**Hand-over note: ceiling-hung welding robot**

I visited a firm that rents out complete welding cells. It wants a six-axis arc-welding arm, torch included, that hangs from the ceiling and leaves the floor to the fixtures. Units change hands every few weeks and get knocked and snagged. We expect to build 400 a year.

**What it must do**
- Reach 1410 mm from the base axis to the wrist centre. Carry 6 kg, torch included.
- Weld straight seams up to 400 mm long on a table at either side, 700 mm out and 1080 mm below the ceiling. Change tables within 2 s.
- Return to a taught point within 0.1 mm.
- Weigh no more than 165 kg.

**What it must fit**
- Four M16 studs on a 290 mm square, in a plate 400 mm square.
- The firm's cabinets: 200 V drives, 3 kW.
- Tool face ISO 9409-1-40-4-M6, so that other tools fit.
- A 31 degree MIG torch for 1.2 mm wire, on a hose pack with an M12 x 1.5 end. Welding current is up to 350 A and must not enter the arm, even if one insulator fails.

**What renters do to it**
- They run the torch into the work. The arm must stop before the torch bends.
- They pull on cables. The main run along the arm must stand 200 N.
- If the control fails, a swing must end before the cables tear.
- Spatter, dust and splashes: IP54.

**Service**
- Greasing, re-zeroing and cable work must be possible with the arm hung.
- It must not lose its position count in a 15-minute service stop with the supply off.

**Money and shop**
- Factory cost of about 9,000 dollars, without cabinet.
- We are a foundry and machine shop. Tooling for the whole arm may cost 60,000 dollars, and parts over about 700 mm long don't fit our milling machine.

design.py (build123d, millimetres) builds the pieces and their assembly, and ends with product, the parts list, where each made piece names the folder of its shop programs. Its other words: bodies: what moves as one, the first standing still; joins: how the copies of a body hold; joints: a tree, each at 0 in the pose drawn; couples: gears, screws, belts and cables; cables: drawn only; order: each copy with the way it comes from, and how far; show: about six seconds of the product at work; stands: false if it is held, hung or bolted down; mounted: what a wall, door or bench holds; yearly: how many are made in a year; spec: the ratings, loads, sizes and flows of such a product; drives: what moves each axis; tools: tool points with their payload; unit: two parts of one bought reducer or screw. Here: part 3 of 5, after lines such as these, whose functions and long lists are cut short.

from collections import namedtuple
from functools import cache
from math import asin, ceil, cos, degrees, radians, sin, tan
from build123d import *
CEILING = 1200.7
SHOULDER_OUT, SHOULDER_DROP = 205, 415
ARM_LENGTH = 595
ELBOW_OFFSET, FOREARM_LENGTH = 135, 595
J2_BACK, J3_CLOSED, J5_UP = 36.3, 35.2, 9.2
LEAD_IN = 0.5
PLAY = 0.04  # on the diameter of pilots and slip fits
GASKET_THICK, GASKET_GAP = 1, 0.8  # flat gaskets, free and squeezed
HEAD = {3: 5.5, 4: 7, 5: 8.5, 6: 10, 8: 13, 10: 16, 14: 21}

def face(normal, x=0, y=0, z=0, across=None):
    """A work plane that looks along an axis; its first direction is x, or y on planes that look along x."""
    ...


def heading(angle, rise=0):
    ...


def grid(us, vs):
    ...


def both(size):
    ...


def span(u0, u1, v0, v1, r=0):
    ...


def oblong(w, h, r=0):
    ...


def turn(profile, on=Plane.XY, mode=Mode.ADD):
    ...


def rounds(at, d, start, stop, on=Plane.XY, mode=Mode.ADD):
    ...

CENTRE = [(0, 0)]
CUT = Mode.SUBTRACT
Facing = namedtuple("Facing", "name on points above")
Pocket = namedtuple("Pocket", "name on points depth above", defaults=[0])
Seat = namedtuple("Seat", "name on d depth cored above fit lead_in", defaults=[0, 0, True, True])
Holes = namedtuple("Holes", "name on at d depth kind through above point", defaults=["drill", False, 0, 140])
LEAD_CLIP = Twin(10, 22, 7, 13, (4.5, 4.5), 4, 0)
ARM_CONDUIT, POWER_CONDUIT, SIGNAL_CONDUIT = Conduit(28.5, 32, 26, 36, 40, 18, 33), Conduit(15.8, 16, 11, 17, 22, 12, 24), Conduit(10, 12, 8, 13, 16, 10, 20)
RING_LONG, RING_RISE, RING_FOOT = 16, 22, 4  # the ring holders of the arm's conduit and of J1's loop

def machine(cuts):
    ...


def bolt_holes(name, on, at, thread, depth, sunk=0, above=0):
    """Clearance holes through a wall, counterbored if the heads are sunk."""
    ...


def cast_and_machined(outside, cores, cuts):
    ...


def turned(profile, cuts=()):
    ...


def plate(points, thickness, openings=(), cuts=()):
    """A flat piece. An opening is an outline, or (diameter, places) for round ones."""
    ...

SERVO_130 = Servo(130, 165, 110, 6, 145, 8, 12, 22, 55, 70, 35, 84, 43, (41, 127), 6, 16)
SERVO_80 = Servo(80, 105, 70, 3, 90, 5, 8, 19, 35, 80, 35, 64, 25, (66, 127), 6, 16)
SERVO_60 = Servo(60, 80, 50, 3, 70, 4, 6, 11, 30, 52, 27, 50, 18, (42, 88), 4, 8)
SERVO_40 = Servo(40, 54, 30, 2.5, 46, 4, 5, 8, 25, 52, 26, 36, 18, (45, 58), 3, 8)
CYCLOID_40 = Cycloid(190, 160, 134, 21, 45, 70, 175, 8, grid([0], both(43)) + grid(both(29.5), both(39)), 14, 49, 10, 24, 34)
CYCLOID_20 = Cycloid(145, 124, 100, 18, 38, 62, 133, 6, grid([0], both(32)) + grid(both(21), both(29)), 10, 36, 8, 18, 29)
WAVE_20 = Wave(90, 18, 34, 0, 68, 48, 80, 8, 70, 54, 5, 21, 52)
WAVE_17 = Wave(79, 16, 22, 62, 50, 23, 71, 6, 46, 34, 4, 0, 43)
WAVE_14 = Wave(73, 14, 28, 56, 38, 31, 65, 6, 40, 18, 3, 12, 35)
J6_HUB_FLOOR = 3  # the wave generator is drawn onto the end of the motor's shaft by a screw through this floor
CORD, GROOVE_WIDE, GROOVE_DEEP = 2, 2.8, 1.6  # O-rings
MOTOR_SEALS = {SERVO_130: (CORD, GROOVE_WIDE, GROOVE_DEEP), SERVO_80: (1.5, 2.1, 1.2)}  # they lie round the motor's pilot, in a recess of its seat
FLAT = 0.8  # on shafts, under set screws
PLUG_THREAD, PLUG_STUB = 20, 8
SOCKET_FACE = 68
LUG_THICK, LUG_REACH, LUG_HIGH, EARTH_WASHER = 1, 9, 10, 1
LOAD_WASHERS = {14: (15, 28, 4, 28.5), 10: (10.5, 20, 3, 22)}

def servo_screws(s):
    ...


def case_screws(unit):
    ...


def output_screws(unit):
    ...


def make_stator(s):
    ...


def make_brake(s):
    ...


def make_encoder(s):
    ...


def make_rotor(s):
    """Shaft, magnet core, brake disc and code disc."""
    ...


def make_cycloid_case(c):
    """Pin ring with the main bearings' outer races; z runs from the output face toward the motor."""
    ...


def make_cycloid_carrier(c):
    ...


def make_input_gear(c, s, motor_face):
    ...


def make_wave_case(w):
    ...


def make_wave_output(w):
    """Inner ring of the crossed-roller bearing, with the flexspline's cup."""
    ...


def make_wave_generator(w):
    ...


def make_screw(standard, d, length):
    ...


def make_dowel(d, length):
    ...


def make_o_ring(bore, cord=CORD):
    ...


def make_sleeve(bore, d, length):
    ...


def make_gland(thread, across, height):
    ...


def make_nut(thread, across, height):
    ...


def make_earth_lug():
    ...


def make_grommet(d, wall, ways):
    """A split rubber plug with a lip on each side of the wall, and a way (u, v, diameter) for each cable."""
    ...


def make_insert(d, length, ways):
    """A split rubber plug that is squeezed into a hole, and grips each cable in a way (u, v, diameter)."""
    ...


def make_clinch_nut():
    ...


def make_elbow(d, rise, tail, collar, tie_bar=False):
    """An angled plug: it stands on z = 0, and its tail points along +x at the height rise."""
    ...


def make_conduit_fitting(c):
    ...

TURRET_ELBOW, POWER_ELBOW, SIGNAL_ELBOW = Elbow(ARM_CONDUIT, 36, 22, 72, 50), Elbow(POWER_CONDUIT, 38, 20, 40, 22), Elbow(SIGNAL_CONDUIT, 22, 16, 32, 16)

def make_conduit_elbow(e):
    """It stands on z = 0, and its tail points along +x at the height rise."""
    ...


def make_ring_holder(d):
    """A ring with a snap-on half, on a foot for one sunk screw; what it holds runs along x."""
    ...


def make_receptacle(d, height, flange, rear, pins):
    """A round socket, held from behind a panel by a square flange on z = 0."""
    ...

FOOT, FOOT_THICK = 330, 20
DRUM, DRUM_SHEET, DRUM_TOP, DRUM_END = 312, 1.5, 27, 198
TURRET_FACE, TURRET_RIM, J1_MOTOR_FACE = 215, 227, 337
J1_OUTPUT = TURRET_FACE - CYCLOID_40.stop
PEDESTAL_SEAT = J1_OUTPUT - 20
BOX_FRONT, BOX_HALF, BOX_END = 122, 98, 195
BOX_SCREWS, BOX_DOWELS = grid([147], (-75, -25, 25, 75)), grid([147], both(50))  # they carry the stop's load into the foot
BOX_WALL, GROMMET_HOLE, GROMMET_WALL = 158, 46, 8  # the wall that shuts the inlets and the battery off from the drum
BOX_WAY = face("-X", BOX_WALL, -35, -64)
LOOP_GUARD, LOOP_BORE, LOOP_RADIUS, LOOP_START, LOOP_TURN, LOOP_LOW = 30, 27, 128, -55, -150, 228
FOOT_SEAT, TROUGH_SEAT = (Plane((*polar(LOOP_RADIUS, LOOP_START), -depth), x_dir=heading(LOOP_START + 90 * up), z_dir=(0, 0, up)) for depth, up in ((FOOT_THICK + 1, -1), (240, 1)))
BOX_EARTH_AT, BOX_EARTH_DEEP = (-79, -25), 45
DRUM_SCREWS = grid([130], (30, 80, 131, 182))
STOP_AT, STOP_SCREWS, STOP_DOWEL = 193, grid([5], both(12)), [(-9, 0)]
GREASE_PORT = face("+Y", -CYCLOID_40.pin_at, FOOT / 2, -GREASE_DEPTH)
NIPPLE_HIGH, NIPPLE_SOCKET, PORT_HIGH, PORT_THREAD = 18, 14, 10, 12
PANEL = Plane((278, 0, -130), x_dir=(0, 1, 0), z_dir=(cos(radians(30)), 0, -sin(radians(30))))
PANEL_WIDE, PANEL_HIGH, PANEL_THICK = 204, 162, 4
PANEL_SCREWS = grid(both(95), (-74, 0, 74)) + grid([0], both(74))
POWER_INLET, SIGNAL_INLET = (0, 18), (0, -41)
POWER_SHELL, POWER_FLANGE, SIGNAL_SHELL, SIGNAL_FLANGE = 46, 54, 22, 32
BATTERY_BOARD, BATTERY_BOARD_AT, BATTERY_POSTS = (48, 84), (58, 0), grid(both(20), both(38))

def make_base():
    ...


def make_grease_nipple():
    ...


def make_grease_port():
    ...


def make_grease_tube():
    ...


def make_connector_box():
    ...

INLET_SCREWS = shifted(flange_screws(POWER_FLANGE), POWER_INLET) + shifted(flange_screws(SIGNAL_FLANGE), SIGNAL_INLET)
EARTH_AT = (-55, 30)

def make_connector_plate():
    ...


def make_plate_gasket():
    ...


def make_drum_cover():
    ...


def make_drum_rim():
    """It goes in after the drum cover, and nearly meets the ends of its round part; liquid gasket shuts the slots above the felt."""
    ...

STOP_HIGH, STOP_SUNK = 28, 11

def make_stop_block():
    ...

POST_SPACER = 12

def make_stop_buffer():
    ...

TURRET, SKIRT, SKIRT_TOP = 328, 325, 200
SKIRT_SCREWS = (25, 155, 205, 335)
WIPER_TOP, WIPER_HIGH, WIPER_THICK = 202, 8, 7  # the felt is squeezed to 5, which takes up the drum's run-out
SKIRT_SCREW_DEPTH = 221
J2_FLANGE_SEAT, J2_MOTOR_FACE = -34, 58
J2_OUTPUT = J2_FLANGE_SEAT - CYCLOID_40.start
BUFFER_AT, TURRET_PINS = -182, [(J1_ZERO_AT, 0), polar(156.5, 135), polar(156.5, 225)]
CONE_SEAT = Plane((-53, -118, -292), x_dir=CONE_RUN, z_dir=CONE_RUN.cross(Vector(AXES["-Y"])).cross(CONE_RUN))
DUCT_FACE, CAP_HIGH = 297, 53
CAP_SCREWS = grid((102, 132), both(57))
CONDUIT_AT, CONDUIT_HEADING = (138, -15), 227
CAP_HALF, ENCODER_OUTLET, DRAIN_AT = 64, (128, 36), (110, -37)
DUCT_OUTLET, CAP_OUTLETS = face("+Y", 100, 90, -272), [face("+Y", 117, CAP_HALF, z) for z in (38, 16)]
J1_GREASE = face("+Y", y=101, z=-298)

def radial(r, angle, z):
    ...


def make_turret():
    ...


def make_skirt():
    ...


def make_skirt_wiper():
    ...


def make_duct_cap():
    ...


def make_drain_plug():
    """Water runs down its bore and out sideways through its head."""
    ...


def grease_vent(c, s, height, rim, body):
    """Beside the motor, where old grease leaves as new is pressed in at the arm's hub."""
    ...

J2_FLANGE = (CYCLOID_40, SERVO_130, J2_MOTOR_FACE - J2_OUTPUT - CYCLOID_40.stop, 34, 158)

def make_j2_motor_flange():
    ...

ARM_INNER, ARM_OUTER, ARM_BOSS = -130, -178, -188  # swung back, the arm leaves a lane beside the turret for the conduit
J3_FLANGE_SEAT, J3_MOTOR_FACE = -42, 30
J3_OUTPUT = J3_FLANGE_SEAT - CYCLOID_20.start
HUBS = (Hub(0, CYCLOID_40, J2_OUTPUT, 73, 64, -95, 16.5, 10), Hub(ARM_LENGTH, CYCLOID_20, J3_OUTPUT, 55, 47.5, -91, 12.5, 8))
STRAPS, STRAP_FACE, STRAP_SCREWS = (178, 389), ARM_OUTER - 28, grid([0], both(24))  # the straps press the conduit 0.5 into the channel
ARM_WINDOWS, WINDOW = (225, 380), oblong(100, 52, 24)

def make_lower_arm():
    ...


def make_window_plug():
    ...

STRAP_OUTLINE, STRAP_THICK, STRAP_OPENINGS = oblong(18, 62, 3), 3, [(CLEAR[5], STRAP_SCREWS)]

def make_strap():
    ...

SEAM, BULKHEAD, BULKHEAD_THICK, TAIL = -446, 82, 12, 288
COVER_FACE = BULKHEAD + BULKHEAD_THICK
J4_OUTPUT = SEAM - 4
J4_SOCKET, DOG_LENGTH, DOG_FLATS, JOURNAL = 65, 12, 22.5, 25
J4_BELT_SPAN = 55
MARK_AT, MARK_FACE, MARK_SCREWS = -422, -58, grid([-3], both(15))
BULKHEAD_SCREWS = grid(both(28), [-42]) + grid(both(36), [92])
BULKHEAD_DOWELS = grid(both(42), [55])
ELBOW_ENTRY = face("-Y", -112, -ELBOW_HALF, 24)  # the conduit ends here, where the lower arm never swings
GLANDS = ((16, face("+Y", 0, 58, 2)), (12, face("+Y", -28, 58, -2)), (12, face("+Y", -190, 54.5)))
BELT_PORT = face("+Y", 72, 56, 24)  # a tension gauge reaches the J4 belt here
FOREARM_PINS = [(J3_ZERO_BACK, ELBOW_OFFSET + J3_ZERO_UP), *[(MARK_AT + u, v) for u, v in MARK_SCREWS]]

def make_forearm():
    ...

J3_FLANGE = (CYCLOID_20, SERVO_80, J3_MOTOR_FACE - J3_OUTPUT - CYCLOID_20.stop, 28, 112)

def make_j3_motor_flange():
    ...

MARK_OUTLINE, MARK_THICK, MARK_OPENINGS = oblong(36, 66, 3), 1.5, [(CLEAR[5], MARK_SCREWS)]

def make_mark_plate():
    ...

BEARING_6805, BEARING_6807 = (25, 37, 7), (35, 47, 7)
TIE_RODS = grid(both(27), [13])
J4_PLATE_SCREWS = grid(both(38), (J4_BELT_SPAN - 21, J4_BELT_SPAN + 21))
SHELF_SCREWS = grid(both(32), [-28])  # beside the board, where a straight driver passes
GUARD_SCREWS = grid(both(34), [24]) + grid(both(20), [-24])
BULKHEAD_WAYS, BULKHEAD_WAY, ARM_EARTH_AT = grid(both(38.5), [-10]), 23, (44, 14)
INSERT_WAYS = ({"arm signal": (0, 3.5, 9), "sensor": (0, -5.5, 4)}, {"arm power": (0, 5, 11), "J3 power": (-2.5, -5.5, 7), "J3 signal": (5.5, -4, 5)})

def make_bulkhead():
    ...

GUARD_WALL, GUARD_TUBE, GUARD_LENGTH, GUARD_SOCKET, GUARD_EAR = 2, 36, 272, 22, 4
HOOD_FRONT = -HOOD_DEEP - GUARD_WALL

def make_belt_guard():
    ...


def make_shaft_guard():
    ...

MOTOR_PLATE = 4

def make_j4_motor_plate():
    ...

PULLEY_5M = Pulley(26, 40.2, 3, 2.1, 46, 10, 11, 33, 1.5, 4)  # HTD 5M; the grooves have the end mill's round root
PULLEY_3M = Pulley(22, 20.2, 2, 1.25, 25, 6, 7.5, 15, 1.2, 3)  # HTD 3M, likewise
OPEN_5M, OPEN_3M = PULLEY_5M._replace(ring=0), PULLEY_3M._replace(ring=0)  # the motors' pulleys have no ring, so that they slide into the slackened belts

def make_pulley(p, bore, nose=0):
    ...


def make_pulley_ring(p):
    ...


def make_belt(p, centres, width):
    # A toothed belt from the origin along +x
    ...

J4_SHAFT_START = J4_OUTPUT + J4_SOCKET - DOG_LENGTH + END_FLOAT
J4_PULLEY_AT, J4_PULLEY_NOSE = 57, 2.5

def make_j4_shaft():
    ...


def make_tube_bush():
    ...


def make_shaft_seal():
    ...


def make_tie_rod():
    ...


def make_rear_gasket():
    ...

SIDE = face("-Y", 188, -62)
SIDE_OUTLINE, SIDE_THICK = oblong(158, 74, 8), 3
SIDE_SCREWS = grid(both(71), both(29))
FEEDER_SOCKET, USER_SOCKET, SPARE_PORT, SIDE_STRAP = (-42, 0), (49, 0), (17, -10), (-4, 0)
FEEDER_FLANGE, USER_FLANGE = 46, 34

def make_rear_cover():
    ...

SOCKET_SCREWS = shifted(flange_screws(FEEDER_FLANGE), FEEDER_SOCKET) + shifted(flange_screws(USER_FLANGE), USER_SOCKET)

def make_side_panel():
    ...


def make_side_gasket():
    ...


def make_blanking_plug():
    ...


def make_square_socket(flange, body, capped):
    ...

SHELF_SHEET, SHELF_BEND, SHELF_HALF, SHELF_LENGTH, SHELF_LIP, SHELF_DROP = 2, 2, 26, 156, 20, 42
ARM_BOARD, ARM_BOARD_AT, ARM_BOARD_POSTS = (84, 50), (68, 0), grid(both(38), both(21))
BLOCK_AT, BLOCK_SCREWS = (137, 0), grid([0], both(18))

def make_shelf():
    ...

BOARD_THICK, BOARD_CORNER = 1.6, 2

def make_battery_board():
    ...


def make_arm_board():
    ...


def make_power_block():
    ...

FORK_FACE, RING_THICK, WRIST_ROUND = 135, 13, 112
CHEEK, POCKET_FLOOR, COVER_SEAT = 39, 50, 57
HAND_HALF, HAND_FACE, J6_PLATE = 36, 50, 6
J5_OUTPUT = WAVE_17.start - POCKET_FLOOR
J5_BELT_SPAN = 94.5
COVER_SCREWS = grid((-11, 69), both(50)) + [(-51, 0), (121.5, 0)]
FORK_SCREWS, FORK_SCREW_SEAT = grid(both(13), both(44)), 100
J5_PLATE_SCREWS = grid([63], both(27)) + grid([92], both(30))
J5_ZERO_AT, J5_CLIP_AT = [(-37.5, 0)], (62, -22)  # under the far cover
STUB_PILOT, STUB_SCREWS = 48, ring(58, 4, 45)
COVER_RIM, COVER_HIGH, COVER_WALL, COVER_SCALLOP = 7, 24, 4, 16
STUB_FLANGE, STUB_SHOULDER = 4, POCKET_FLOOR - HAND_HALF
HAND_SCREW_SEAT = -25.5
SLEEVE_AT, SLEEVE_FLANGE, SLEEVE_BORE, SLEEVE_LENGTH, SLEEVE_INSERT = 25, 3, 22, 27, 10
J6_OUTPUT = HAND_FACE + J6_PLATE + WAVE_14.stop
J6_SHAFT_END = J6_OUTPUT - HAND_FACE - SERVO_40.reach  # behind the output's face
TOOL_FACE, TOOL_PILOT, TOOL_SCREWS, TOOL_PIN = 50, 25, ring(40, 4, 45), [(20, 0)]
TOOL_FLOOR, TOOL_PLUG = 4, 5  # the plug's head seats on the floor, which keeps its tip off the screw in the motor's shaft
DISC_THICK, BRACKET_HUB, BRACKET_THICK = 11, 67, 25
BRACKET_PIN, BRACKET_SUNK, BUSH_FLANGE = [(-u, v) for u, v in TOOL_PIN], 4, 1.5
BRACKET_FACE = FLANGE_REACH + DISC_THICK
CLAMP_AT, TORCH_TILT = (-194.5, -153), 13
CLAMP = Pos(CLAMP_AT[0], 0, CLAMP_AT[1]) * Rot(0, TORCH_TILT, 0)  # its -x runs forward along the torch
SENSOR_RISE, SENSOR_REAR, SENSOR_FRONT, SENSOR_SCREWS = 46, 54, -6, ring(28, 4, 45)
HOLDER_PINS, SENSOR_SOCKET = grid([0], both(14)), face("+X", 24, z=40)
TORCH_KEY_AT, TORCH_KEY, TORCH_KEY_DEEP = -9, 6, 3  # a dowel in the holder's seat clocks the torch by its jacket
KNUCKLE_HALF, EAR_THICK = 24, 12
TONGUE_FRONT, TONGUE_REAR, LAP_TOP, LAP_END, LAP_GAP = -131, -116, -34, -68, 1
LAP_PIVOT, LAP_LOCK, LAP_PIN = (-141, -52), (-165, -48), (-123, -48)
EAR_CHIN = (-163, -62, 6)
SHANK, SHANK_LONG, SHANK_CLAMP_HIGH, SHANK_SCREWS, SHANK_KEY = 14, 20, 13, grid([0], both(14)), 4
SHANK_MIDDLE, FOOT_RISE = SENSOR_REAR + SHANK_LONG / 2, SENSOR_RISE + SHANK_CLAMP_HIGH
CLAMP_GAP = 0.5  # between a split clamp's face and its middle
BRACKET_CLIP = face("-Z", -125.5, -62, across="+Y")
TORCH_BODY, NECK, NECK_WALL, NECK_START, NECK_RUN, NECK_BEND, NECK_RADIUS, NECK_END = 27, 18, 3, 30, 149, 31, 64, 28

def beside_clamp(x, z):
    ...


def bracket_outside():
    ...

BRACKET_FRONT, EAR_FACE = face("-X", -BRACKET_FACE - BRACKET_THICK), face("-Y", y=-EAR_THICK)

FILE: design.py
BRACKET_CUTS = [
    Facing("flange face", face("+X", -BRACKET_FACE), oblong(76, 72), 4),
    Seat("pilot", face("+X", -BRACKET_FACE), TOOL_PILOT, 4),
    Holes("dowel", face("+X", -BRACKET_FACE), BRACKET_PIN, 6, 8, "ream"),
    Holes("bushes, flanges", BRACKET_FRONT, TOOL_SCREWS, 13, BRACKET_SUNK + BUSH_FLANGE, "flat", above=1),
    Holes("bushes", BRACKET_FRONT.offset(-BRACKET_SUNK - BUSH_FLANGE), TOOL_SCREWS, 8.5, BRACKET_THICK - BRACKET_SUNK - BUSH_FLANGE, through=True),
    Pocket("lap face", face("+Y"), span(-184, -104, -LAP_TOP, 78, 7), 0, 3),
    Pocket("ear, top", face("+Y"), span(-184, -134.5, 20, 50, 7), 0, 3),
    Pocket("ear", EAR_FACE, span(-184, TONGUE_FRONT - 1.5, -78, -24, 7), 0, 2),
    *bolt_holes("pivot screw", EAR_FACE, [LAP_PIVOT], 8, EAR_THICK),
    *bolt_holes("lock screw", EAR_FACE, [LAP_LOCK], 6, EAR_THICK),
    Holes("lap dowel", face("-Y", y=-KNUCKLE_HALF), [LAP_PIN], 5, KNUCKLE_HALF, "ream", True),
]


def make_torch_bracket():
    return cast_and_machined(bracket_outside(), [], BRACKET_CUTS)


# The arm lies on its far side.
BRACKET_ARM_OUTLINE = [(TONGUE_REAR, LAP_TOP - LAP_GAP, 2), (-150, LAP_TOP - LAP_GAP, 8), (-157, -41, 12), (-176, -42, 6.5), EAR_CHIN, (TONGUE_FRONT + 1, -76, 12),
                       (*beside_clamp(SENSOR_REAR, 68), 12), beside_clamp(SENSOR_REAR, FOOT_RISE), beside_clamp(SENSOR_REAR + SHANK_LONG, FOOT_RISE),
                       (*beside_clamp(SENSOR_REAR + SHANK_LONG, 74), 12), (TONGUE_REAR + 1.5, LAP_END, 20)]
ARM_SIDE, ARM_LAP, ARM_EAR = face("+Z", z=2 * KNUCKLE_HALF), face("+Z", z=KNUCKLE_HALF), face("-Z", z=KNUCKLE_HALF - EAR_THICK)
BRACKET_FOOT = Plane((*beside_clamp(SHANK_MIDDLE, FOOT_RISE), KNUCKLE_HALF), x_dir=heading(-TORCH_TILT), z_dir=heading(-90 - TORCH_TILT))
BRACKET_ARM_CUTS = [
    Pocket("lap", ARM_SIDE, span(-184, -102, LAP_END, -24, 11), KNUCKLE_HALF),
    Pocket("ear, near side", ARM_SIDE, span(-172, TONGUE_FRONT, -92, -54, 11), KNUCKLE_HALF),
    Pocket("ear, far side", face("-Z"), span(-184, TONGUE_FRONT, 22, 92, 11), KNUCKLE_HALF - EAR_THICK),
    *[Holes("lap screw", ARM_EAR, [(x, -z)], d, EAR_THICK, "tap", True) for (x, z), d in ((LAP_PIVOT, 8), (LAP_LOCK, 6))],
    Holes("lap dowel", ARM_LAP, [LAP_PIN], 5, 8.5, "ream"),
    Holes("lead clip", BRACKET_CLIP, CENTRE, LEAD_CLIP.screw, 10.5, "tap"),
]
BRACKET_ARM_JIG = [Holes("clamp screws", BRACKET_FOOT, SHANK_SCREWS, 8, 16, "tap"), Holes("sensor key", BRACKET_FOOT, CENTRE, SHANK_KEY, 8, "ream", point=118)]


def make_bracket_arm():
    return plate(BRACKET_ARM_OUTLINE, 2 * KNUCKLE_HALF, cuts=BRACKET_ARM_CUTS + BRACKET_ARM_JIG)


SHANK_CLAMP_OUTLINE, SHANK_CLAMP_THICK = oblong(SHANK_LONG, 2 * KNUCKLE_HALF, SHANK_LONG / 2), SHANK_CLAMP_HIGH - CLAMP_GAP
SHANK_CLAMP_CUTS = [Seat("shank seat", face("-X", -SHANK_LONG / 2, z=SHANK_CLAMP_HIGH), SHANK, SHANK_LONG + 1),
                    *bolt_holes("screws", face("+Z", z=SHANK_CLAMP_THICK), SHANK_SCREWS, 8, SHANK_CLAMP_THICK),
                    Holes("sensor key", face("+Z", z=SHANK_CLAMP_THICK), CENTRE, SHANK_KEY, SHANK_CLAMP_THICK, "ream", True)]


def make_sensor_clamp():
    return plate(SHANK_CLAMP_OUTLINE, SHANK_CLAMP_THICK, cuts=SHANK_CLAMP_CUTS)


SENSOR_LENGTH = SENSOR_REAR - SENSOR_FRONT


def make_shock_sensor():
    with BuildPart() as sensor:
        turn([(0, -SHANK_LONG), (SHANK / 2 - LEAD_IN, -SHANK_LONG), (SHANK / 2, LEAD_IN - SHANK_LONG), (SHANK / 2, 0), (11, 0), (11, 6), (13, 7), (13, 12),
              (19, 12), (22, 15), (19, 18), (22, 21), (19, 24), (22, 27), (21.5, 29), (21.5, 34), (20.5, 34), (20.5, 36), (21.5, 36),
              (21.5, SENSOR_LENGTH - 1), (20.5, SENSOR_LENGTH), (0, SENSOR_LENGTH)])
        rounds(CENTRE, SHANK_KEY + PLAY, -3, 1, face("-Y", y=-SHANK / 2, z=-SHANK_LONG / 2), CUT)
        rounds(SENSOR_SCREWS, 4, SENSOR_LENGTH - 10, SENSOR_LENGTH, mode=CUT)
        rounds(HOLDER_PINS, 4 + PLAY, SENSOR_LENGTH - 6, SENSOR_LENGTH, mode=CUT)
        rounds(CENTRE, 11, -6, 0, SENSOR_SOCKET)
        rounds(CENTRE, 8, -PLUG_STUB - 1, 0, SENSOR_SOCKET, CUT)
    return sensor.part


SENSOR_PLUG = 22


def make_sensor_plug():
    return turned([(0, -PLUG_STUB), (4, -PLUG_STUB), (4, 0), (5, 0), (5, 8), (4.5, 8), (3.5, SENSOR_PLUG), (0, SENSOR_PLUG)])


HOLDER_WIDE, CLAMP_SCREWS = 50, grid(both(8), both(19))
HOLDER_SUNK = 1
HOLDER_OUTLINE = [(SENSOR_FRONT, 68, 3), (-24, 68, 4), (-24, 28, 2), (-16, 21, 6.5), (-16, CLAMP_GAP), (16, CLAMP_GAP), (16, 19, 3), (SENSOR_FRONT, 19, 6.5)]
CLAMP_OUTLINE = [(-16, -CLAMP_GAP), (-16, -30, 3), (16, -30, 3), (16, -CLAMP_GAP)]
TORCH_SEAT = Seat("torch seat", face("-X", -16, z=HOLDER_WIDE / 2), TORCH_BODY, 33)
HOLDER_CUTS = [TORCH_SEAT, *bolt_holes("sensor screws", face("-X", -24, SENSOR_RISE, HOLDER_WIDE / 2), SENSOR_SCREWS, 4, 24 + SENSOR_FRONT, HOLDER_SUNK),
               Holes("sensor pins", face("-X", -24, SENSOR_RISE, HOLDER_WIDE / 2), [(v, u) for u, v in HOLDER_PINS], 4, 24 + SENSOR_FRONT, "ream", True),
               Holes("torch key", face("-Y", TORCH_KEY_AT, TORCH_BODY / 2, HOLDER_WIDE / 2), CENTRE, TORCH_KEY, 9.5, "ream", above=1),
               Holes("clamp screws", face("-Y", 0, CLAMP_GAP, HOLDER_WIDE / 2), CLAMP_SCREWS, 4, 11.5, "tap")]
CLAMP_CUTS = [TORCH_SEAT, *bolt_holes("screws", face("-Y", 0, -30, HOLDER_WIDE / 2), CLAMP_SCREWS, 4, 30 - CLAMP_GAP)]


def make_torch_holder():
    return plate(HOLDER_OUTLINE, HOLDER_WIDE, cuts=HOLDER_CUTS)


def make_torch_clamp():
    return plate(CLAMP_OUTLINE, HOLDER_WIDE, cuts=CLAMP_CUTS)


# The brass body is brazed to the neck and bonded into its jacket, in a fixture that sets the bend to the key; the hose pack screws into its rear, M12 x 1.5
BODY_REAR, BODY_STEP, BODY_FRONT, BODY_SHANK, BODY_SOCKET = -50, 21, 50, 16, 24
BODY_PROFILE = [(4, BODY_REAR), (BODY_SHANK / 2 - 0.55, BODY_REAR), (BODY_SHANK / 2 - 0.05, BODY_REAR + LEAD_IN), (BODY_SHANK / 2 - 0.05, BODY_STEP), (BODY_SOCKET / 2 - 0.05, BODY_STEP),
                (BODY_SOCKET / 2 - 0.05, BODY_FRONT - LEAD_IN), (BODY_SOCKET / 2 - 0.55, BODY_FRONT), (NECK / 2 + 0.55, BODY_FRONT), (NECK / 2 + 0.05, BODY_FRONT - LEAD_IN),
                (NECK / 2 + 0.05, NECK_START), (4, NECK_START)]
BODY_JIG = [Holes("hose pack thread", face("-Z", z=BODY_REAR), CENTRE, 12, 16, "tap")]
JACKET_PROFILE = [(BODY_SHANK / 2, BODY_REAR - 2), (9.5, BODY_REAR - 2), (10, BODY_REAR - 1.5), (10, -27), (TORCH_BODY / 2 - 1, -27), (TORCH_BODY / 2, -26), (TORCH_BODY / 2, 16), (17, 16),
                  (17, 27), (18.5, 28), (18.5, 54), (17.5, 55), (BODY_SOCKET / 2 + LEAD_IN, 55), (BODY_SOCKET / 2, 54.5), (BODY_SOCKET / 2, BODY_STEP), (BODY_SHANK / 2, BODY_STEP)]


def make_torch_body():
    return turned(BODY_PROFILE, BODY_JIG)


JACKET_CUTS = [Seat("key", face("-X", -TORCH_BODY / 2, z=-TORCH_KEY_AT), TORCH_KEY + PLAY / 2, TORCH_KEY_DEEP, fit=False)]


def make_torch_jacket():
    return turned(JACKET_PROFILE, JACKET_CUTS)


def neck_tube(d, bore, start):
    with BuildPart() as tube:
        with BuildLine() as path:
            run = Line((start, 0), (NECK_RUN, 0))
            bend = JernArc(run @ 1, run % 1, NECK_RADIUS, NECK_BEND)
            Line(bend @ 1, bend @ 1 + (bend % 1) * NECK_END)
        with BuildSketch(Plane.YZ.offset(start)):
            Circle(d / 2)
            Circle(bore / 2, mode=CUT)
        sweep(path=path.line)
    return tube.part

NECK_THREAD, NECK_TAIL, NECK_RELIEF = 13, 12, 3  # the diffuser screws into the neck's end, M13 x 1
NECK_MOUTH = Plane(Pos(NECK_RUN, NECK_RADIUS) * Rot(0, 0, NECK_BEND) * Pos(NECK_END, -NECK_RADIUS) * face("+X").location)
NECK_JIG = [Holes("thread relief", NECK_MOUTH, CENTRE, NECK_THREAD + 0.2, NECK_RELIEF, point=118),
            Holes("diffuser thread", NECK_MOUTH.offset(-NECK_RELIEF), CENTRE, NECK_THREAD, NECK_TAIL - NECK_RELIEF + 2, "tap")]


def make_torch_neck():
    with BuildPart() as neck:
        add(neck_tube(NECK, NECK - 2 * NECK_WALL, 0))
        machine(NECK_JIG)
    return neck.part


def make_neck_sleeve():
    return neck_tube(NECK + 1.2, NECK - 0.2, BODY_FRONT - NECK_START)


# Along the nozzle, from the end of the neck. The nozzle is a standard screw-on one, M12 x 1.5, and the tip a standard M6 one.
TIP_SEAT, NOZZLE_SEAT, NOZZLE_END, WIRE_END = 60, 18, 95, 112
NOZZLE_THREAD = (12, 24, 40)  # diameter, from, to
NOZZLE_BEAD = [(8.25, NOZZLE_SEAT), (8.25, 20), (7.6, 20.5), (7.6, 22.5), (8.25, 23), (8.25, NOZZLE_THREAD[2])]  # where the copper is rolled into the insulator
# A cone of 20 degrees a side leads the liner from the neck's bore into the diffuser's.
DIFFUSER_PROFILE = [(5.6, -NECK_TAIL), (5.9, -NECK_TAIL), (NECK_THREAD / 2, 0.6 - NECK_TAIL), (NECK_THREAD / 2, 0), (NECK / 2, 0), (NECK / 2, 5), (6, 5), (6, 40), (5, 41), (5, TIP_SEAT),
                    (2.5, TIP_SEAT), (2.5, 8.5 - NECK_TAIL)]
DIFFUSER_JIG = [Holes("gas way", face("-Z", z=-NECK_TAIL), CENTRE, 7, 58, point=118), Holes("tip thread", face("+Z", z=TIP_SEAT), CENTRE, 6, 10, "tap"), Holes("gas holes", face("+X", 5, z=44), CENTRE, 2.5, 10, through=True)]


def make_diffuser():
    return turned(DIFFUSER_PROFILE, DIFFUSER_JIG)


def make_nozzle_insulator():
    d, start, stop = NOZZLE_THREAD
    return turned([(9.2, 0), (10, 0), (10.5, 1), (10.5, 10), (9.7, 10.5), (9.7, 13), (10.5, 13.5), (10.5, NOZZLE_SEAT), *NOZZLE_BEAD, (d / 2, stop), (d / 2, start), (d / 2 + 0.3, start), (d / 2 + 0.3, 5), (9.2, 5)])


def make_nozzle():
    return turned([(9.75, NOZZLE_SEAT), (9.75, 20), (9.1, 20.5), (9.1, 22.5), (9.75, 23), (9.75, 41), (10.3, 41.5), (10.3, 45.5), (9.4, 46), (9.4, 75),
                   (8.75, NOZZLE_END), (7.5, NOZZLE_END), (7.5, 56), (8.25, 46), *NOZZLE_BEAD[::-1]])


def make_contact_tip():
    return turned([(0.7, -8), (3, -8), (3, 0), (4, 0), (4, 24), (2.5, 38), (0.7, 38)])


# ---------------------------------------------------------------- where everything stands
BASE = Pos(0, 0, CEILING)
ARM = BASE * Pos(-SHOULDER_OUT, 0, -SHOULDER_DROP) * Rot(0, 90 - J2_BACK, 0)
FORE = ARM * Pos(ARM_LENGTH, 0, 0) * Rot(0, J3_CLOSED - 90, 0) * Pos(0, 0, -ELBOW_OFFSET)
WRIST = FORE * Pos(-FOREARM_LENGTH, 0, 0)
HAND = WRIST * Rot(0, J5_UP, 0)
TORCH = HAND * CLAMP


def at(frame, plane, u=0, v=0, w=0):
    return frame * plane.location * Pos(u, v, w)


def spread(place, points, w=0):
    return [place * Pos(u, v, w) for u, v in points]


def behind(place, w=0):
    """The same place, looking the other way."""
    return at(place, face("-Z", z=w))


PLATE_AT = at(BASE, PANEL, w=GASKET_GAP)
BATTERY_AT = behind(PLATE_AT * Pos(*BATTERY_BOARD_AT), PANEL_THICK)
STOP_PLACE = at(BASE, face("-Z", STOP_AT, z=-BOX_END))
SKIRTS_AT = (BASE, BASE * Rot(0, 0, 180))
POST_AT = BASE * Pos(BUFFER_AT, 0, -TURRET_RIM)
CAP_AT = BASE * Pos(0, 0, -DUCT_FACE - CAP_HIGH)
J1_UNIT = at(BASE, face("-Z", z=-J1_OUTPUT))
J1_MOTOR = at(BASE, face("+Z", z=-J1_MOTOR_FACE))
J2_UNIT = at(BASE, face("+Y", -SHOULDER_OUT, J2_OUTPUT, -SHOULDER_DROP, "+Z"))
J2_MOTOR = behind(J2_UNIT, J2_MOTOR_FACE - J2_OUTPUT)
J2_CARRIER, J3_CARRIER = (at(ARM, face("+Y", hub.x, hub.output)) for hub in HUBS)
CARRIER_SEATS = [spread(BASE, CYCLOID_40.bolts, -PEDESTAL_SEAT), *[spread(at(ARM, face("-Y", hub.x, hub.floor + hub.sunk)), hub.unit.bolts) for hub in HUBS]]
J3_UNIT = at(FORE, face("+Y", 0, J3_OUTPUT, ELBOW_OFFSET, "-Z"))
J3_MOTOR = behind(J3_UNIT, J3_MOTOR_FACE - J3_OUTPUT)
J4_UNIT = at(FORE, face("+X", J4_OUTPUT))
J4_MOTOR = at(FORE, face("-X", COVER_FACE + MOTOR_PLATE, z=J4_BELT_SPAN, across="-Y"))
J4_PLATE_AT = at(FORE, face("+X", COVER_FACE, z=J4_BELT_SPAN))
J4_PULLEYS = (at(FORE, face("+X", J4_PULLEY_AT)), J4_MOTOR * Pos(0, 0, 10))
BULKHEAD_AT = at(FORE, face("+X", BULKHEAD))
SHELF_AT = FORE * Pos(COVER_FACE, 0, -SHELF_DROP)
EARTHS = (behind(PLATE_AT * Pos(*EARTH_AT)), BULKHEAD_AT * Pos(*ARM_EARTH_AT, BULKHEAD_THICK) * Rot(0, 0, -90), at(BASE, PANEL, *BOX_EARTH_AT, -BOX_EARTH_DEEP))
NIPPLE_AT, PORT_AT = BASE * Pos(-CYCLOID_40.pin_at, 0, -PEDESTAL_SEAT), at(BASE, GREASE_PORT)
CONE_HOLDER, FOOT_HOLDER, TROUGH_HOLDER = (at(BASE, seat) for seat in (CONE_SEAT, FOOT_SEAT, TROUGH_SEAT))
TURRET_ELBOW_AT, SIGNAL_ELBOW_AT = (behind(CAP_AT * Pos(*spot) * Rot(0, 0, angle)) for spot, angle in ((CONDUIT_AT, CONDUIT_HEADING), (ENCODER_OUTLET, 90)))
POWER_FITTINGS, SIGNAL_FITTINGS = (at(BASE, DUCT_OUTLET), at(CAP_AT, CAP_OUTLETS[0])), (at(CAP_AT, CAP_OUTLETS[1]), at(FORE, GLANDS[1][1]))
POWER_ELBOW_AT, ENTRY_AT = at(FORE, GLANDS[0][1]) * Rot(0, 0, -90), at(FORE, ELBOW_ENTRY)
BRACKET_ARM_AT = at(HAND, face("-Y", y=KNUCKLE_HALF))
LEAD_CLIPS = (at(WRIST, face("+Y", J5_CLIP_AT[0], POCKET_FLOOR, J5_CLIP_AT[1])), at(BRACKET_ARM_AT, BRACKET_CLIP))
SLEEVE_PLACE = at(HAND, face("+Y", y=SLEEVE_AT))
SIDE_AT = at(FORE, SIDE, w=GASKET_GAP)
MARK_PLACE = at(FORE, face("-Y", MARK_AT, MARK_FACE))
RING_AT = at(WRIST, face("+X", FORK_FACE))
J5_UNIT = at(WRIST, face("-Y", y=J5_OUTPUT))
J5_MOTOR = at(WRIST, face("-Y", J5_BELT_SPAN, -POCKET_FLOOR, across="+Z"))
J5_PLATE_AT = at(WRIST, face("-Y", y=-POCKET_FLOOR))
J5_PULLEY_OUT = 7.5
J5_PULLEYS = (J5_PLATE_AT * Pos(0, 0, J5_PULLEY_OUT), J5_MOTOR * Pos(0, 0, J5_PULLEY_OUT))
STUB_AT = at(WRIST, face("-Y", y=POCKET_FLOOR))
COVERS_AT = [at(WRIST, face(side), w=COVER_SEAT + GASKET_GAP) for side in ("-Y", "+Y")]
J6_UNIT = at(HAND, face("+X", -J6_OUTPUT))
J6_MOTOR = at(HAND, face("-X", -HAND_FACE))
TOOL_AT = behind(J6_UNIT)
BUSHES_AT = spread(at(HAND, BRACKET_FRONT), TOOL_SCREWS, -BRACKET_SUNK - BUSH_FLANGE)
SENSOR_AT = at(TORCH, face("-X", SENSOR_REAR, z=SENSOR_RISE))
SHANK_CLAMPS = [at(TORCH, face(side, SHANK_MIDDLE, z=SENSOR_RISE), w=-SHANK_CLAMP_HIGH) for side in ("-Z", "+Z")]
SENSOR_PLUG_AT = at(SENSOR_AT, SENSOR_SOCKET)
HOLDER_AT = at(TORCH, face("-Y", y=HOLDER_WIDE / 2))
BODY_AT = at(TORCH, face("-X", across="-Z"))
NECK_AT = at(TORCH, face("+Y", -NECK_START, across="-X"))
NOZZLE_AT = at(NECK_AT, NECK_MOUTH)
PLUG_RISE, PLUG_TAIL, TALL_RISE, TALL_TAIL, ENCODER_RISE = 22, 48, 80, 42, 60
J1_POWER, J2_POWER = (at(motor, face("+X", SOCKET_FACE, z=-SERVO_130.leads[0], across=way)) for motor, way in ((J1_MOTOR, "+Y"), (J2_MOTOR, "-Y")))
J1_ENCODER, J2_ENCODER = (at(motor, face("+X", SOCKET_FACE, z=-SERVO_130.leads[1])) * Rot(0, 0, lean) for motor, lean in ((J1_MOTOR, 20), (J2_MOTOR, 180)))
# The harness's ways through the box's grommet, as (u, v, diameter) from its centre, and the angle at which each cable lies round the loop's bundle.
BOX_WAYS = {"arm power": (-13, -7, 11), "J2 power": (0, -7, 9), "J1 power": (13, -7, 9), "J1 encoder": (13, 7, 6), "J2 encoder": (0, 7, 6), "arm signal": (-13, 7, 9)}
LOOP_LAY = dict(zip(BOX_WAYS, (210, 287, 352, 42, 82, 133)))

CAP, BUTTON, GRUB = "ISO4762", "ISO7380", "ISO4026"


def motor_screws(motor, s):
    return spread(behind(motor, -s.flange), servo_screws(s))


def on_top(places, w):
    return [place * Pos(0, 0, w) for place in places]


def vent_plug(unit, flange):
    return [at(unit * Pos(0, 0, flange[0].stop), grease_vent(*flange))]


def gear_screw(unit, s, motor_face):
    return [behind(unit, motor_face - s.reach - 8)]


def pulley_screws(places, p, length, bores):
    return [at(place, face("+X", bore / 2 - FLAT + length, z=p.hub_length / 2)) for place, bore in zip(places, bores)]


# Every screw and plug goes in with medium threadlocker, which also seals the tapped holes that go through; the earth screws have toothed washers instead.
# Machined faces that meet without an O-ring or gasket get liquid gasket, and a bead of it rings each screw hole of the carriers. The reducers' and the stop's screws are class 12.9.
# name: body, standard, thread, length, places
SCREWS = {
    "Box screw": ("base", CAP, 10, 25, spread(BASE, BOX_SCREWS, -11)),
    "Drum screw": ("base", BUTTON, 4, 8, [at(BASE, face(side), x, way * d, BOX_HALF + DRUM_SHEET) for side, way in (("-Y", -1), ("+Y", 1)) for x, d in DRUM_SCREWS]),
    "Stop screw": ("base", CAP, 10, 35, spread(STOP_PLACE, STOP_SCREWS, STOP_HIGH - STOP_SUNK)),
    "Plate screw": ("base", BUTTON, 5, 12, spread(PLATE_AT, PANEL_SCREWS, PANEL_THICK)),
    "Inlet screw": ("base", BUTTON, 3, 8, spread(PLATE_AT, INLET_SCREWS, PANEL_THICK)),
    "Earth screw": ("base", CAP, 4, 6, spread(EARTHS[0], CENTRE, EARTH_WASHER + LUG_THICK)),
    "Box earth screw": ("base", CAP, 4, 10, spread(EARTHS[2], CENTRE, EARTH_WASHER + LUG_THICK)),
    "Arm earth screw": ("forearm", CAP, 4, 10, spread(EARTHS[1], CENTRE, EARTH_WASHER + LUG_THICK)),
    "Foot holder screw": ("base", BUTTON, 5, 12, on_top([FOOT_HOLDER], RING_FOOT)),
    "Battery board screw": ("base", CAP, 3, 6, spread(BATTERY_AT, BATTERY_POSTS, 12 + BOARD_THICK)),
    "J1 carrier screw": ("base", CAP, 14, 45, on_top(CARRIER_SEATS[0], LOAD_WASHERS[14][2])),
    "J1 outlet plug": ("base", GRUB, 8, 8, on_top([PORT_AT], PORT_HIGH)),
    "J1 case screw": ("turret", CAP, 8, 40, spread(behind(J1_UNIT, CYCLOID_40.start), case_screws(CYCLOID_40))),
    "J1 motor screw": ("turret", CAP, 8, 22, motor_screws(J1_MOTOR, SERVO_130)),
    "J1 gear screw": ("J1 rotor", CAP, 6, 20, gear_screw(J1_UNIT, SERVO_130, J1_MOTOR_FACE - J1_OUTPUT)),
    "J1 inlet plug": ("turret", GRUB, 10, 10, [at(BASE, J1_GREASE)]),
    "Stop post screw": ("turret", CAP, 14, 30, on_top([POST_AT], POST_SPACER)),
    "J2 vent plug": ("turret", GRUB, 8, 10, vent_plug(J2_UNIT, J2_FLANGE)),
    "Skirt screw": ("turret", BUTTON, 3, 6, [at(BASE, radial(SKIRT / 2, a, -SKIRT_SCREW_DEPTH)) for a in SKIRT_SCREWS]),
    "Cap screw": ("turret", CAP, 5, 60, spread(behind(CAP_AT), CAP_SCREWS)),
    "Turret holder screw": ("turret", BUTTON, 5, 12, on_top([CONE_HOLDER, TROUGH_HOLDER], RING_FOOT)),
    "J2 case screw": ("turret", CAP, 8, 70, spread(J2_UNIT, case_screws(CYCLOID_40), CYCLOID_40.stop + J2_FLANGE[3])),
    "J2 motor screw": ("turret", CAP, 8, 25, motor_screws(J2_MOTOR, SERVO_130)),
    "J2 gear screw": ("J2 rotor", CAP, 6, 20, gear_screw(J2_UNIT, SERVO_130, J2_MOTOR_FACE - J2_OUTPUT)),
    "J2 carrier screw": ("lower arm", CAP, 14, 45, on_top(CARRIER_SEATS[1], LOAD_WASHERS[14][2])),
    "J2 grease plug": ("lower arm", GRUB, 10, 10, [at(ARM, face("-Y", -CYCLOID_40.pin_at, HUBS[0].floor))]),
    "J3 carrier screw": ("lower arm", CAP, 10, 35, on_top(CARRIER_SEATS[2], LOAD_WASHERS[10][2])),
    "J3 grease plug": ("lower arm", GRUB, 8, 10, [at(ARM, face("-Y", ARM_LENGTH - CYCLOID_20.pin_at, HUBS[1].floor))]),
    "Strap screw": ("lower arm", BUTTON, 5, 12, [p for x in STRAPS for p in spread(at(ARM, face("-Y", x, STRAP_FACE)), STRAP_SCREWS, STRAP_THICK)]),
    "J3 case screw": ("forearm", CAP, 6, 60, spread(J3_UNIT, case_screws(CYCLOID_20), CYCLOID_20.stop + J3_FLANGE[3])),
    "J3 motor screw": ("forearm", CAP, 5, 20, motor_screws(J3_MOTOR, SERVO_80)),
    "J3 gear screw": ("J3 rotor", CAP, 6, 20, gear_screw(J3_UNIT, SERVO_80, J3_MOTOR_FACE - J3_OUTPUT)),
    "J3 vent plug": ("forearm", GRUB, 8, 10, vent_plug(J3_UNIT, J3_FLANGE)),
    "Fixture plug": ("forearm", GRUB, 5, 8, spread(at(FORE, face("+Y", y=-MARK_FACE - 5.5)), FOREARM_PINS[1:])),
    "J4 case screw": ("forearm", CAP, 4, 25, spread(behind(J4_UNIT, WAVE_20.start), case_screws(WAVE_20))),
    "Mark screw": ("forearm", CAP, 5, 8, spread(MARK_PLACE, MARK_SCREWS, MARK_THICK)),
    "Bulkhead screw": ("forearm", CAP, 6, 16, spread(BULKHEAD_AT, BULKHEAD_SCREWS, BULKHEAD_THICK - 6.5)),
    "J4 motor screw": ("forearm", CAP, 4, 10, motor_screws(J4_MOTOR, SERVO_60)),
    "J4 plate screw": ("forearm", CAP, 4, 14, spread(BULKHEAD_AT, J4_PLATE_SCREWS, BULKHEAD_THICK + MOTOR_PLATE)),
    "J4 shaft set screw": ("J4 shaft", GRUB, 4, 10, pulley_screws(J4_PULLEYS[:1], PULLEY_5M, 10, [JOURNAL])),
    "J4 motor set screw": ("J4 rotor", GRUB, 4, 16, pulley_screws(J4_PULLEYS[1:], PULLEY_5M, 16, [SERVO_60.shaft])),
    "Guard screw": ("forearm", CAP, 4, 12, [behind(p) for p in spread(BULKHEAD_AT, GUARD_SCREWS, -GUARD_EAR)]),
    "Belt port plug": ("forearm", GRUB, 10, 10, [at(FORE, BELT_PORT)]),
    "Shelf screw": ("forearm", CAP, 4, 10, spread(BULKHEAD_AT, SHELF_SCREWS, BULKHEAD_THICK + SHELF_SHEET)),
    "Arm board screw": ("forearm", CAP, 3, 6, spread(SHELF_AT * Pos(*ARM_BOARD_AT), ARM_BOARD_POSTS, 8 + BOARD_THICK)),
    "Block screw": ("forearm", CAP, 4, 10, spread(SHELF_AT * Pos(*BLOCK_AT), BLOCK_SCREWS, SHELF_SHEET + 5)),
    "Tie rod stud": ("forearm", GRUB, 6, 20, spread(BULKHEAD_AT, TIE_RODS, BULKHEAD_THICK + 10)),
    "Rear cover screw": ("forearm", CAP, 6, 20, spread(at(FORE, face("+X", TAIL - 6.5)), TIE_RODS)),
    "Side panel screw": ("forearm", CAP, 4, 10, spread(SIDE_AT, SIDE_SCREWS, SIDE_THICK)),
    "Socket screw": ("forearm", CAP, 3, 6, spread(SIDE_AT, SOCKET_SCREWS, SIDE_THICK + 3)),
    "Panel strap screw": ("forearm", BUTTON, 5, 12, spread(SIDE_AT * Pos(*SIDE_STRAP), STRAP_SCREWS, SIDE_THICK + STRAP_THICK)),
    "J4 output screw": ("wrist", CAP, 5, 16, spread(behind(RING_AT, 3.5), output_screws(WAVE_20))),
    "Fork screw": ("wrist", CAP, 6, 45, spread(at(WRIST, face("-X", FORK_SCREW_SEAT)), FORK_SCREWS)),
    "J5 case screw": ("wrist", CAP, 4, 16, spread(J5_UNIT, case_screws(WAVE_17), WAVE_17.stop)),
    "J5 motor screw": ("wrist", CAP, 4, 10, motor_screws(J5_MOTOR, SERVO_40)),
    "J5 plate screw": ("wrist", CAP, 4, 12, spread(J5_PLATE_AT, J5_PLATE_SCREWS, MOTOR_PLATE)),
    "J5 input set screw": ("J5 input", GRUB, 3, 8, pulley_screws(J5_PULLEYS[:1], PULLEY_3M, 8, [SERVO_40.shaft])),
    "J5 motor set screw": ("J5 rotor", GRUB, 3, 8, pulley_screws(J5_PULLEYS[1:], PULLEY_3M, 8, [SERVO_40.shaft])),
    "Stub screw": ("wrist", CAP, 4, 12, spread(behind(STUB_AT, -STUB_FLANGE), STUB_SCREWS)),
    "Wrist clip screw": ("wrist", CAP, LEAD_CLIP.screw, 16, on_top(LEAD_CLIPS[:1], LEAD_CLIP.high)),
    "Wrist cover screw": ("wrist", CAP, 4, 12, [p for cover in COVERS_AT for p in spread(cover, COVER_SCREWS, COVER_RIM - 3)]),
    "J5 output screw": ("hand", CAP, 4, 16, spread(at(HAND, face("+Y", y=HAND_SCREW_SEAT)), output_screws(WAVE_17))),
    "J6 motor screw": ("hand", CAP, 4, 10, motor_screws(J6_MOTOR, SERVO_40)),
    "J6 case screw": ("hand", CAP, 4, 30, spread(behind(J6_UNIT, WAVE_14.start), case_screws(WAVE_14))),
    "J6 generator screw": ("J6 rotor", CAP, SERVO_40.tap, 8, [behind(J6_UNIT, J6_SHAFT_END - J6_HUB_FLOOR)]),
    "J6 grease plug": ("tool", BUTTON, TOOL_PLUG, 5, on_top([TOOL_AT], TOOL_FLOOR)),
    "Bracket clip screw": ("tool", CAP, LEAD_CLIP.screw, 16, on_top(LEAD_CLIPS[1:], LEAD_CLIP.high)),
    "J6 output screw": ("tool", CAP, 3, 10, spread(TOOL_AT, output_screws(WAVE_14), TOOL_FLOOR)),
    "Bracket screw": ("tool", CAP, 6, 40, on_top(BUSHES_AT, BUSH_FLANGE)),
    "Pivot screw": ("tool", CAP, 8, 25, [at(HAND, EAR_FACE, *LAP_PIVOT)]),
    "Lock screw": ("tool", CAP, 6, 25, [at(HAND, EAR_FACE, *LAP_LOCK)]),
    "Sensor screw": ("tool", CAP, 8, 40, spread(behind(SHANK_CLAMPS[1]), SHANK_SCREWS)),
    "Holder screw": ("tool", CAP, 4, 25, spread(SENSOR_AT, SENSOR_SCREWS, SENSOR_REAR + 24 - HOLDER_SUNK)),
    "Clamp screw": ("tool", CAP, 4, 40, spread(at(TORCH, face("-Z", z=-30)), CLAMP_SCREWS)),
}


def copies(shape, places):
    return [place * shape for place in places]


def screws(name):
    _, standard, d, length, places = SCREWS[name]
    return copies(make_screw(standard, d, length), places)


if __name__ == "__main__":
    big_motors, small_motors, big_units = (J1_MOTOR, J2_MOTOR), (J5_MOTOR, J6_MOTOR), (J1_UNIT, J2_UNIT)
    case_groove, under_cover = 6 + GROOVE_WIDE / 2, Pos(0, 0, -(GASKET_GAP + GASKET_THICK) / 2)
    assembly = Compound(children=[
        BASE * make_base(),  # Base-1
        BASE * make_connector_box(),  # Connector box-1
        at(BASE, BOX_WAY) * make_grommet(GROMMET_HOLE, GROMMET_WALL, BOX_WAYS.values()),  # Box grommet-1
        *copies(make_dowel(10, 24), spread(BASE, BOX_DOWELS, -FOOT_THICK - 11.5)),  # Box dowel
        STOP_PLACE * Pos(*STOP_DOWEL[0], -12.5) * make_dowel(12, 24),  # Stop dowel-1
        NIPPLE_AT * make_grease_nipple(),  # Grease nipple-1
        BASE * Pos(-CYCLOID_40.pin_at, 0) * make_grease_tube(),  # Grease tube-1
        PORT_AT * make_grease_port(),  # Grease port-1
        BASE * make_drum_cover(),  # Drum cover-1
        BASE * make_drum_rim(),  # Drum rim-1
        STOP_PLACE * make_stop_block(),  # Stop block-1
        PLATE_AT * make_connector_plate(),  # Connector plate-1
        PLATE_AT * under_cover * make_plate_gasket(),  # Plate gasket-1
        PLATE_AT * Pos(*POWER_INLET) * make_receptacle(POWER_SHELL, 26, POWER_FLANGE, 28, 12),  # Power inlet-1
        PLATE_AT * Pos(*SIGNAL_INLET) * make_receptacle(SIGNAL_SHELL, 18, SIGNAL_FLANGE, 20, 8),  # Signal inlet-1
        *copies(make_sleeve(4.3, 8, EARTH_WASHER), EARTHS),  # Earth washer
        *copies(make_earth_lug(), [p * Pos(0, 0, EARTH_WASHER) for p in EARTHS]),  # Earth lug
        *copies(make_sleeve(3, 4.2, 12), spread(BATTERY_AT, BATTERY_POSTS)),  # Battery standoff
        BATTERY_AT * Pos(0, 0, 12) * make_battery_board(),  # Battery board-1
        BASE * make_turret(),  # Turret-1
        *copies(make_skirt(), SKIRTS_AT),  # Skirt
        *copies(make_skirt_wiper(), on_top(SKIRTS_AT, -WIPER_TOP - WIPER_HIGH)),  # Skirt wiper
        *copies(make_ring_holder(LOOP_GUARD), (FOOT_HOLDER, TROUGH_HOLDER)),  # Loop holder
        CONE_HOLDER * make_ring_holder(ARM_CONDUIT.d),  # Conduit holder-1
        POST_AT * make_sleeve(14.5, HEAD[14], POST_SPACER),  # Stop spacer-1
        POST_AT * make_stop_buffer(),  # Stop buffer-1
        CAP_AT * make_duct_cap(),  # Duct cap-1
        behind(CAP_AT * Pos(*DRAIN_AT)) * make_drain_plug(),  # Drain plug-1
        TURRET_ELBOW_AT * make_conduit_elbow(TURRET_ELBOW),  # Conduit elbow-1
        SIGNAL_ELBOW_AT * make_conduit_elbow(SIGNAL_ELBOW),  # Signal elbow-1
        *copies(make_conduit_fitting(POWER_CONDUIT), POWER_FITTINGS),  # Power fitting
        *copies(make_conduit_fitting(SIGNAL_CONDUIT), SIGNAL_FITTINGS),  # Signal fitting
        *copies(make_cycloid_case(CYCLOID_40), big_units),  # Size 40 case
        *copies(make_cycloid_carrier(CYCLOID_40), (J1_UNIT, J2_CARRIER)),  # Size 40 carrier
        J1_UNIT * make_input_gear(CYCLOID_40, SERVO_130, J1_MOTOR_FACE - J1_OUTPUT),  # J1 input gear-1
        J2_UNIT * make_input_gear(CYCLOID_40, SERVO_130, J2_MOTOR_FACE - J2_OUTPUT),  # J2 input gear-1
        *copies(make_o_ring(156.5), [p * Pos(0, 0, CYCLOID_40.stop + case_groove) for p in big_units]),  # Size 40 case seal
        *copies(make_o_ring(125), [p * Pos(0, 0, GROOVE_DEEP / 2) for p in big_units]),  # Size 40 output seal
        *copies(make_dowel(CYCLOID_40.pin, 24), [p * Pos(CYCLOID_40.pin_at, 0, -13.5) for p in (J1_UNIT, J2_CARRIER)]),  # Size 40 dowel
        *copies(make_sleeve(*LOAD_WASHERS[14][:3]), CARRIER_SEATS[0] + CARRIER_SEATS[1]),  # Size 40 washer
        *copies(make_stator(SERVO_130), big_motors),  # Main stator
        *copies(make_rotor(SERVO_130), big_motors),  # Main rotor
        *copies(make_brake(SERVO_130), big_motors),  # Main brake
        *copies(make_encoder(SERVO_130), big_motors),  # Main encoder
        *copies(make_o_ring(SERVO_130.pilot), on_top(big_motors, GROOVE_DEEP / 2)),  # Main motor seal
        J1_POWER * make_elbow(30, PLUG_RISE, PLUG_TAIL, 34),  # J1 power plug-1
        J2_POWER * make_elbow(32, TALL_RISE, TALL_TAIL, 36, tie_bar=True),  # J2 power plug-1
        *copies(make_elbow(28, ENCODER_RISE, PLUG_TAIL, 32), (J1_ENCODER, J2_ENCODER)),  # Encoder plug
        J2_UNIT * Pos(0, 0, CYCLOID_40.stop) * make_j2_motor_flange(),  # J2 motor flange-1
        ARM * make_lower_arm(),  # Lower arm-1
        *copies(make_window_plug(), [at(ARM, face("+Y", x, ARM_INNER)) for x in ARM_WINDOWS]),  # Window plug
        *copies(make_strap(), [at(ARM, face("-Y", x, STRAP_FACE)) for x in STRAPS]),  # Cable strap
        FORE * make_forearm(),  # Forearm-1
        J3_UNIT * make_cycloid_case(CYCLOID_20),  # Size 20 case-1
        J3_CARRIER * make_cycloid_carrier(CYCLOID_20),  # Size 20 carrier-1
        J3_UNIT * make_input_gear(CYCLOID_20, SERVO_80, J3_MOTOR_FACE - J3_OUTPUT),  # J3 input gear-1
        J3_UNIT * Pos(0, 0, CYCLOID_20.stop + case_groove) * make_o_ring(120.5),  # Size 20 case seal-1

        J3_UNIT * Pos(0, 0, GROOVE_DEEP / 2) * make_o_ring(91),  # Size 20 output seal-1
        J3_CARRIER * Pos(CYCLOID_20.pin_at, 0, -13.5) * make_dowel(CYCLOID_20.pin, 24),  # Size 20 dowel-1
        *copies(make_sleeve(*LOAD_WASHERS[10][:3]), CARRIER_SEATS[2]),  # Size 20 washer
        J3_UNIT * Pos(0, 0, CYCLOID_20.stop) * make_j3_motor_flange(),  # J3 motor flange-1
        J3_MOTOR * make_stator(SERVO_80),  # J3 stator-1
        J3_MOTOR * make_rotor(SERVO_80),  # J3 rotor-1
        J3_MOTOR * make_brake(SERVO_80),  # J3 brake-1
        J3_MOTOR * make_encoder(SERVO_80),  # J3 encoder-1
        J3_MOTOR * Pos(0, 0, MOTOR_SEALS[SERVO_80][2] / 2) * make_o_ring(SERVO_80.pilot, MOTOR_SEALS[SERVO_80][0]),  # J3 motor seal-1
        ENTRY_AT * make_conduit_fitting(ARM_CONDUIT),  # Elbow gland-1
        POWER_ELBOW_AT * make_conduit_elbow(POWER_ELBOW),  # Power gland-1
        at(FORE, GLANDS[2][1]) * make_gland(12, 15, 22),  # Signal gland-1
        MARK_PLACE * make_mark_plate(),  # Mark plate-1
        J4_UNIT * make_wave_case(WAVE_20),  # J4 circular spline-1
        J4_UNIT * make_wave_output(WAVE_20),  # J4 flexspline-1
        J4_UNIT * make_wave_generator(WAVE_20),  # J4 wave generator-1
        at(FORE, face("+X", SEAM + 1)) * make_shaft_seal(),  # J4 lip seal-1
        at(FORE, face("+X", J4_SHAFT_START)) * make_j4_shaft(),  # J4 shaft-1
        J4_PULLEYS[0] * make_pulley(PULLEY_5M, JOURNAL, J4_PULLEY_NOSE),  # J4 shaft pulley-1
        J4_PULLEYS[1] * make_pulley(OPEN_5M, SERVO_60.shaft),  # J4 motor pulley-1
        J4_PULLEYS[0] * Pos(0, 0, PULLEY_5M.hub_length + PULLEY_5M.width) * make_pulley_ring(PULLEY_5M),  # J4 pulley ring-1
        at(FORE, face("+X", J4_PULLEY_AT + PULLEY_5M.hub_length + 1, across="+Z")) * make_belt(PULLEY_5M, J4_BELT_SPAN, 9),  # J4 belt-1
        BULKHEAD_AT * make_bulkhead(),  # Bulkhead-1
        BULKHEAD_AT * make_belt_guard(),  # Belt guard-1
        behind(BULKHEAD_AT, HOOD_FRONT) * make_shaft_guard(),  # Shaft guard-1
        BULKHEAD_AT * Pos(*BULKHEAD_WAYS[0]) * make_insert(BULKHEAD_WAY, BULKHEAD_THICK, INSERT_WAYS[0].values()),  # Signal insert-1
        BULKHEAD_AT * Pos(*BULKHEAD_WAYS[1]) * make_insert(BULKHEAD_WAY, BULKHEAD_THICK, INSERT_WAYS[1].values()),  # Power insert-1
        *copies(make_dowel(5, 16), spread(BULKHEAD_AT, BULKHEAD_DOWELS, -9.5)),  # Bulkhead dowel
        BULKHEAD_AT * make_sleeve(BEARING_6805[0], 28.8, BEARING_6805[2]),  # J4 bearing inner ring-1
        BULKHEAD_AT * make_sleeve(29, *BEARING_6805[1:]),  # J4 bearing outer ring-1
        BULKHEAD_AT * Pos(0, 0, BEARING_6805[2]) * make_tube_bush(),  # Tube bush-1
        J4_PLATE_AT * make_j4_motor_plate(),  # J4 motor plate-1
        J4_MOTOR * make_stator(SERVO_60),  # J4 stator-1
        J4_MOTOR * make_rotor(SERVO_60),  # J4 rotor-1
        J4_MOTOR * make_brake(SERVO_60),  # J4 brake-1
        J4_MOTOR * make_encoder(SERVO_60),  # J4 encoder-1
        SHELF_AT * make_shelf(),  # Board shelf-1
        *copies(make_sleeve(3, 4.2, 8), spread(SHELF_AT * Pos(*ARM_BOARD_AT), ARM_BOARD_POSTS)),  # Shelf standoff
        *copies(make_clinch_nut(), spread(behind(SHELF_AT * Pos(*BLOCK_AT)), BLOCK_SCREWS)),  # Block nut
        SHELF_AT * Pos(*ARM_BOARD_AT, 8) * make_arm_board(),  # Arm board-1
        SHELF_AT * Pos(*BLOCK_AT, SHELF_SHEET) * make_power_block(),  # Power block-1
        *copies(make_tie_rod(), spread(BULKHEAD_AT, TIE_RODS, BULKHEAD_THICK)),  # Tie rod
        FORE * make_rear_cover(),  # Rear cover-1
        BULKHEAD_AT * Pos(0, 0, BULKHEAD_THICK) * make_rear_gasket(),  # Rear gasket-1
        SIDE_AT * make_side_panel(),  # Side panel-1
        SIDE_AT * under_cover * make_side_gasket(),  # Side gasket-1
        SIDE_AT * Pos(*FEEDER_SOCKET, SIDE_THICK) * make_square_socket(FEEDER_FLANGE, 31, True),  # Feeder socket-1
        SIDE_AT * Pos(*USER_SOCKET, SIDE_THICK) * make_square_socket(USER_FLANGE, 21, False),  # User socket-1
        SIDE_AT * Pos(*SPARE_PORT, SIDE_THICK) * make_gland(12, 15, 22),  # Spare gland-1
        SIDE_AT * Pos(*SPARE_PORT, SIDE_THICK + 22) * make_blanking_plug(),  # Blanking plug-1
        behind(SIDE_AT * Pos(*SPARE_PORT)) * make_nut(12, 15, 4.5),  # Gland nut-1
        SIDE_AT * Pos(*SIDE_STRAP, SIDE_THICK) * make_strap(),  # Panel strap-1
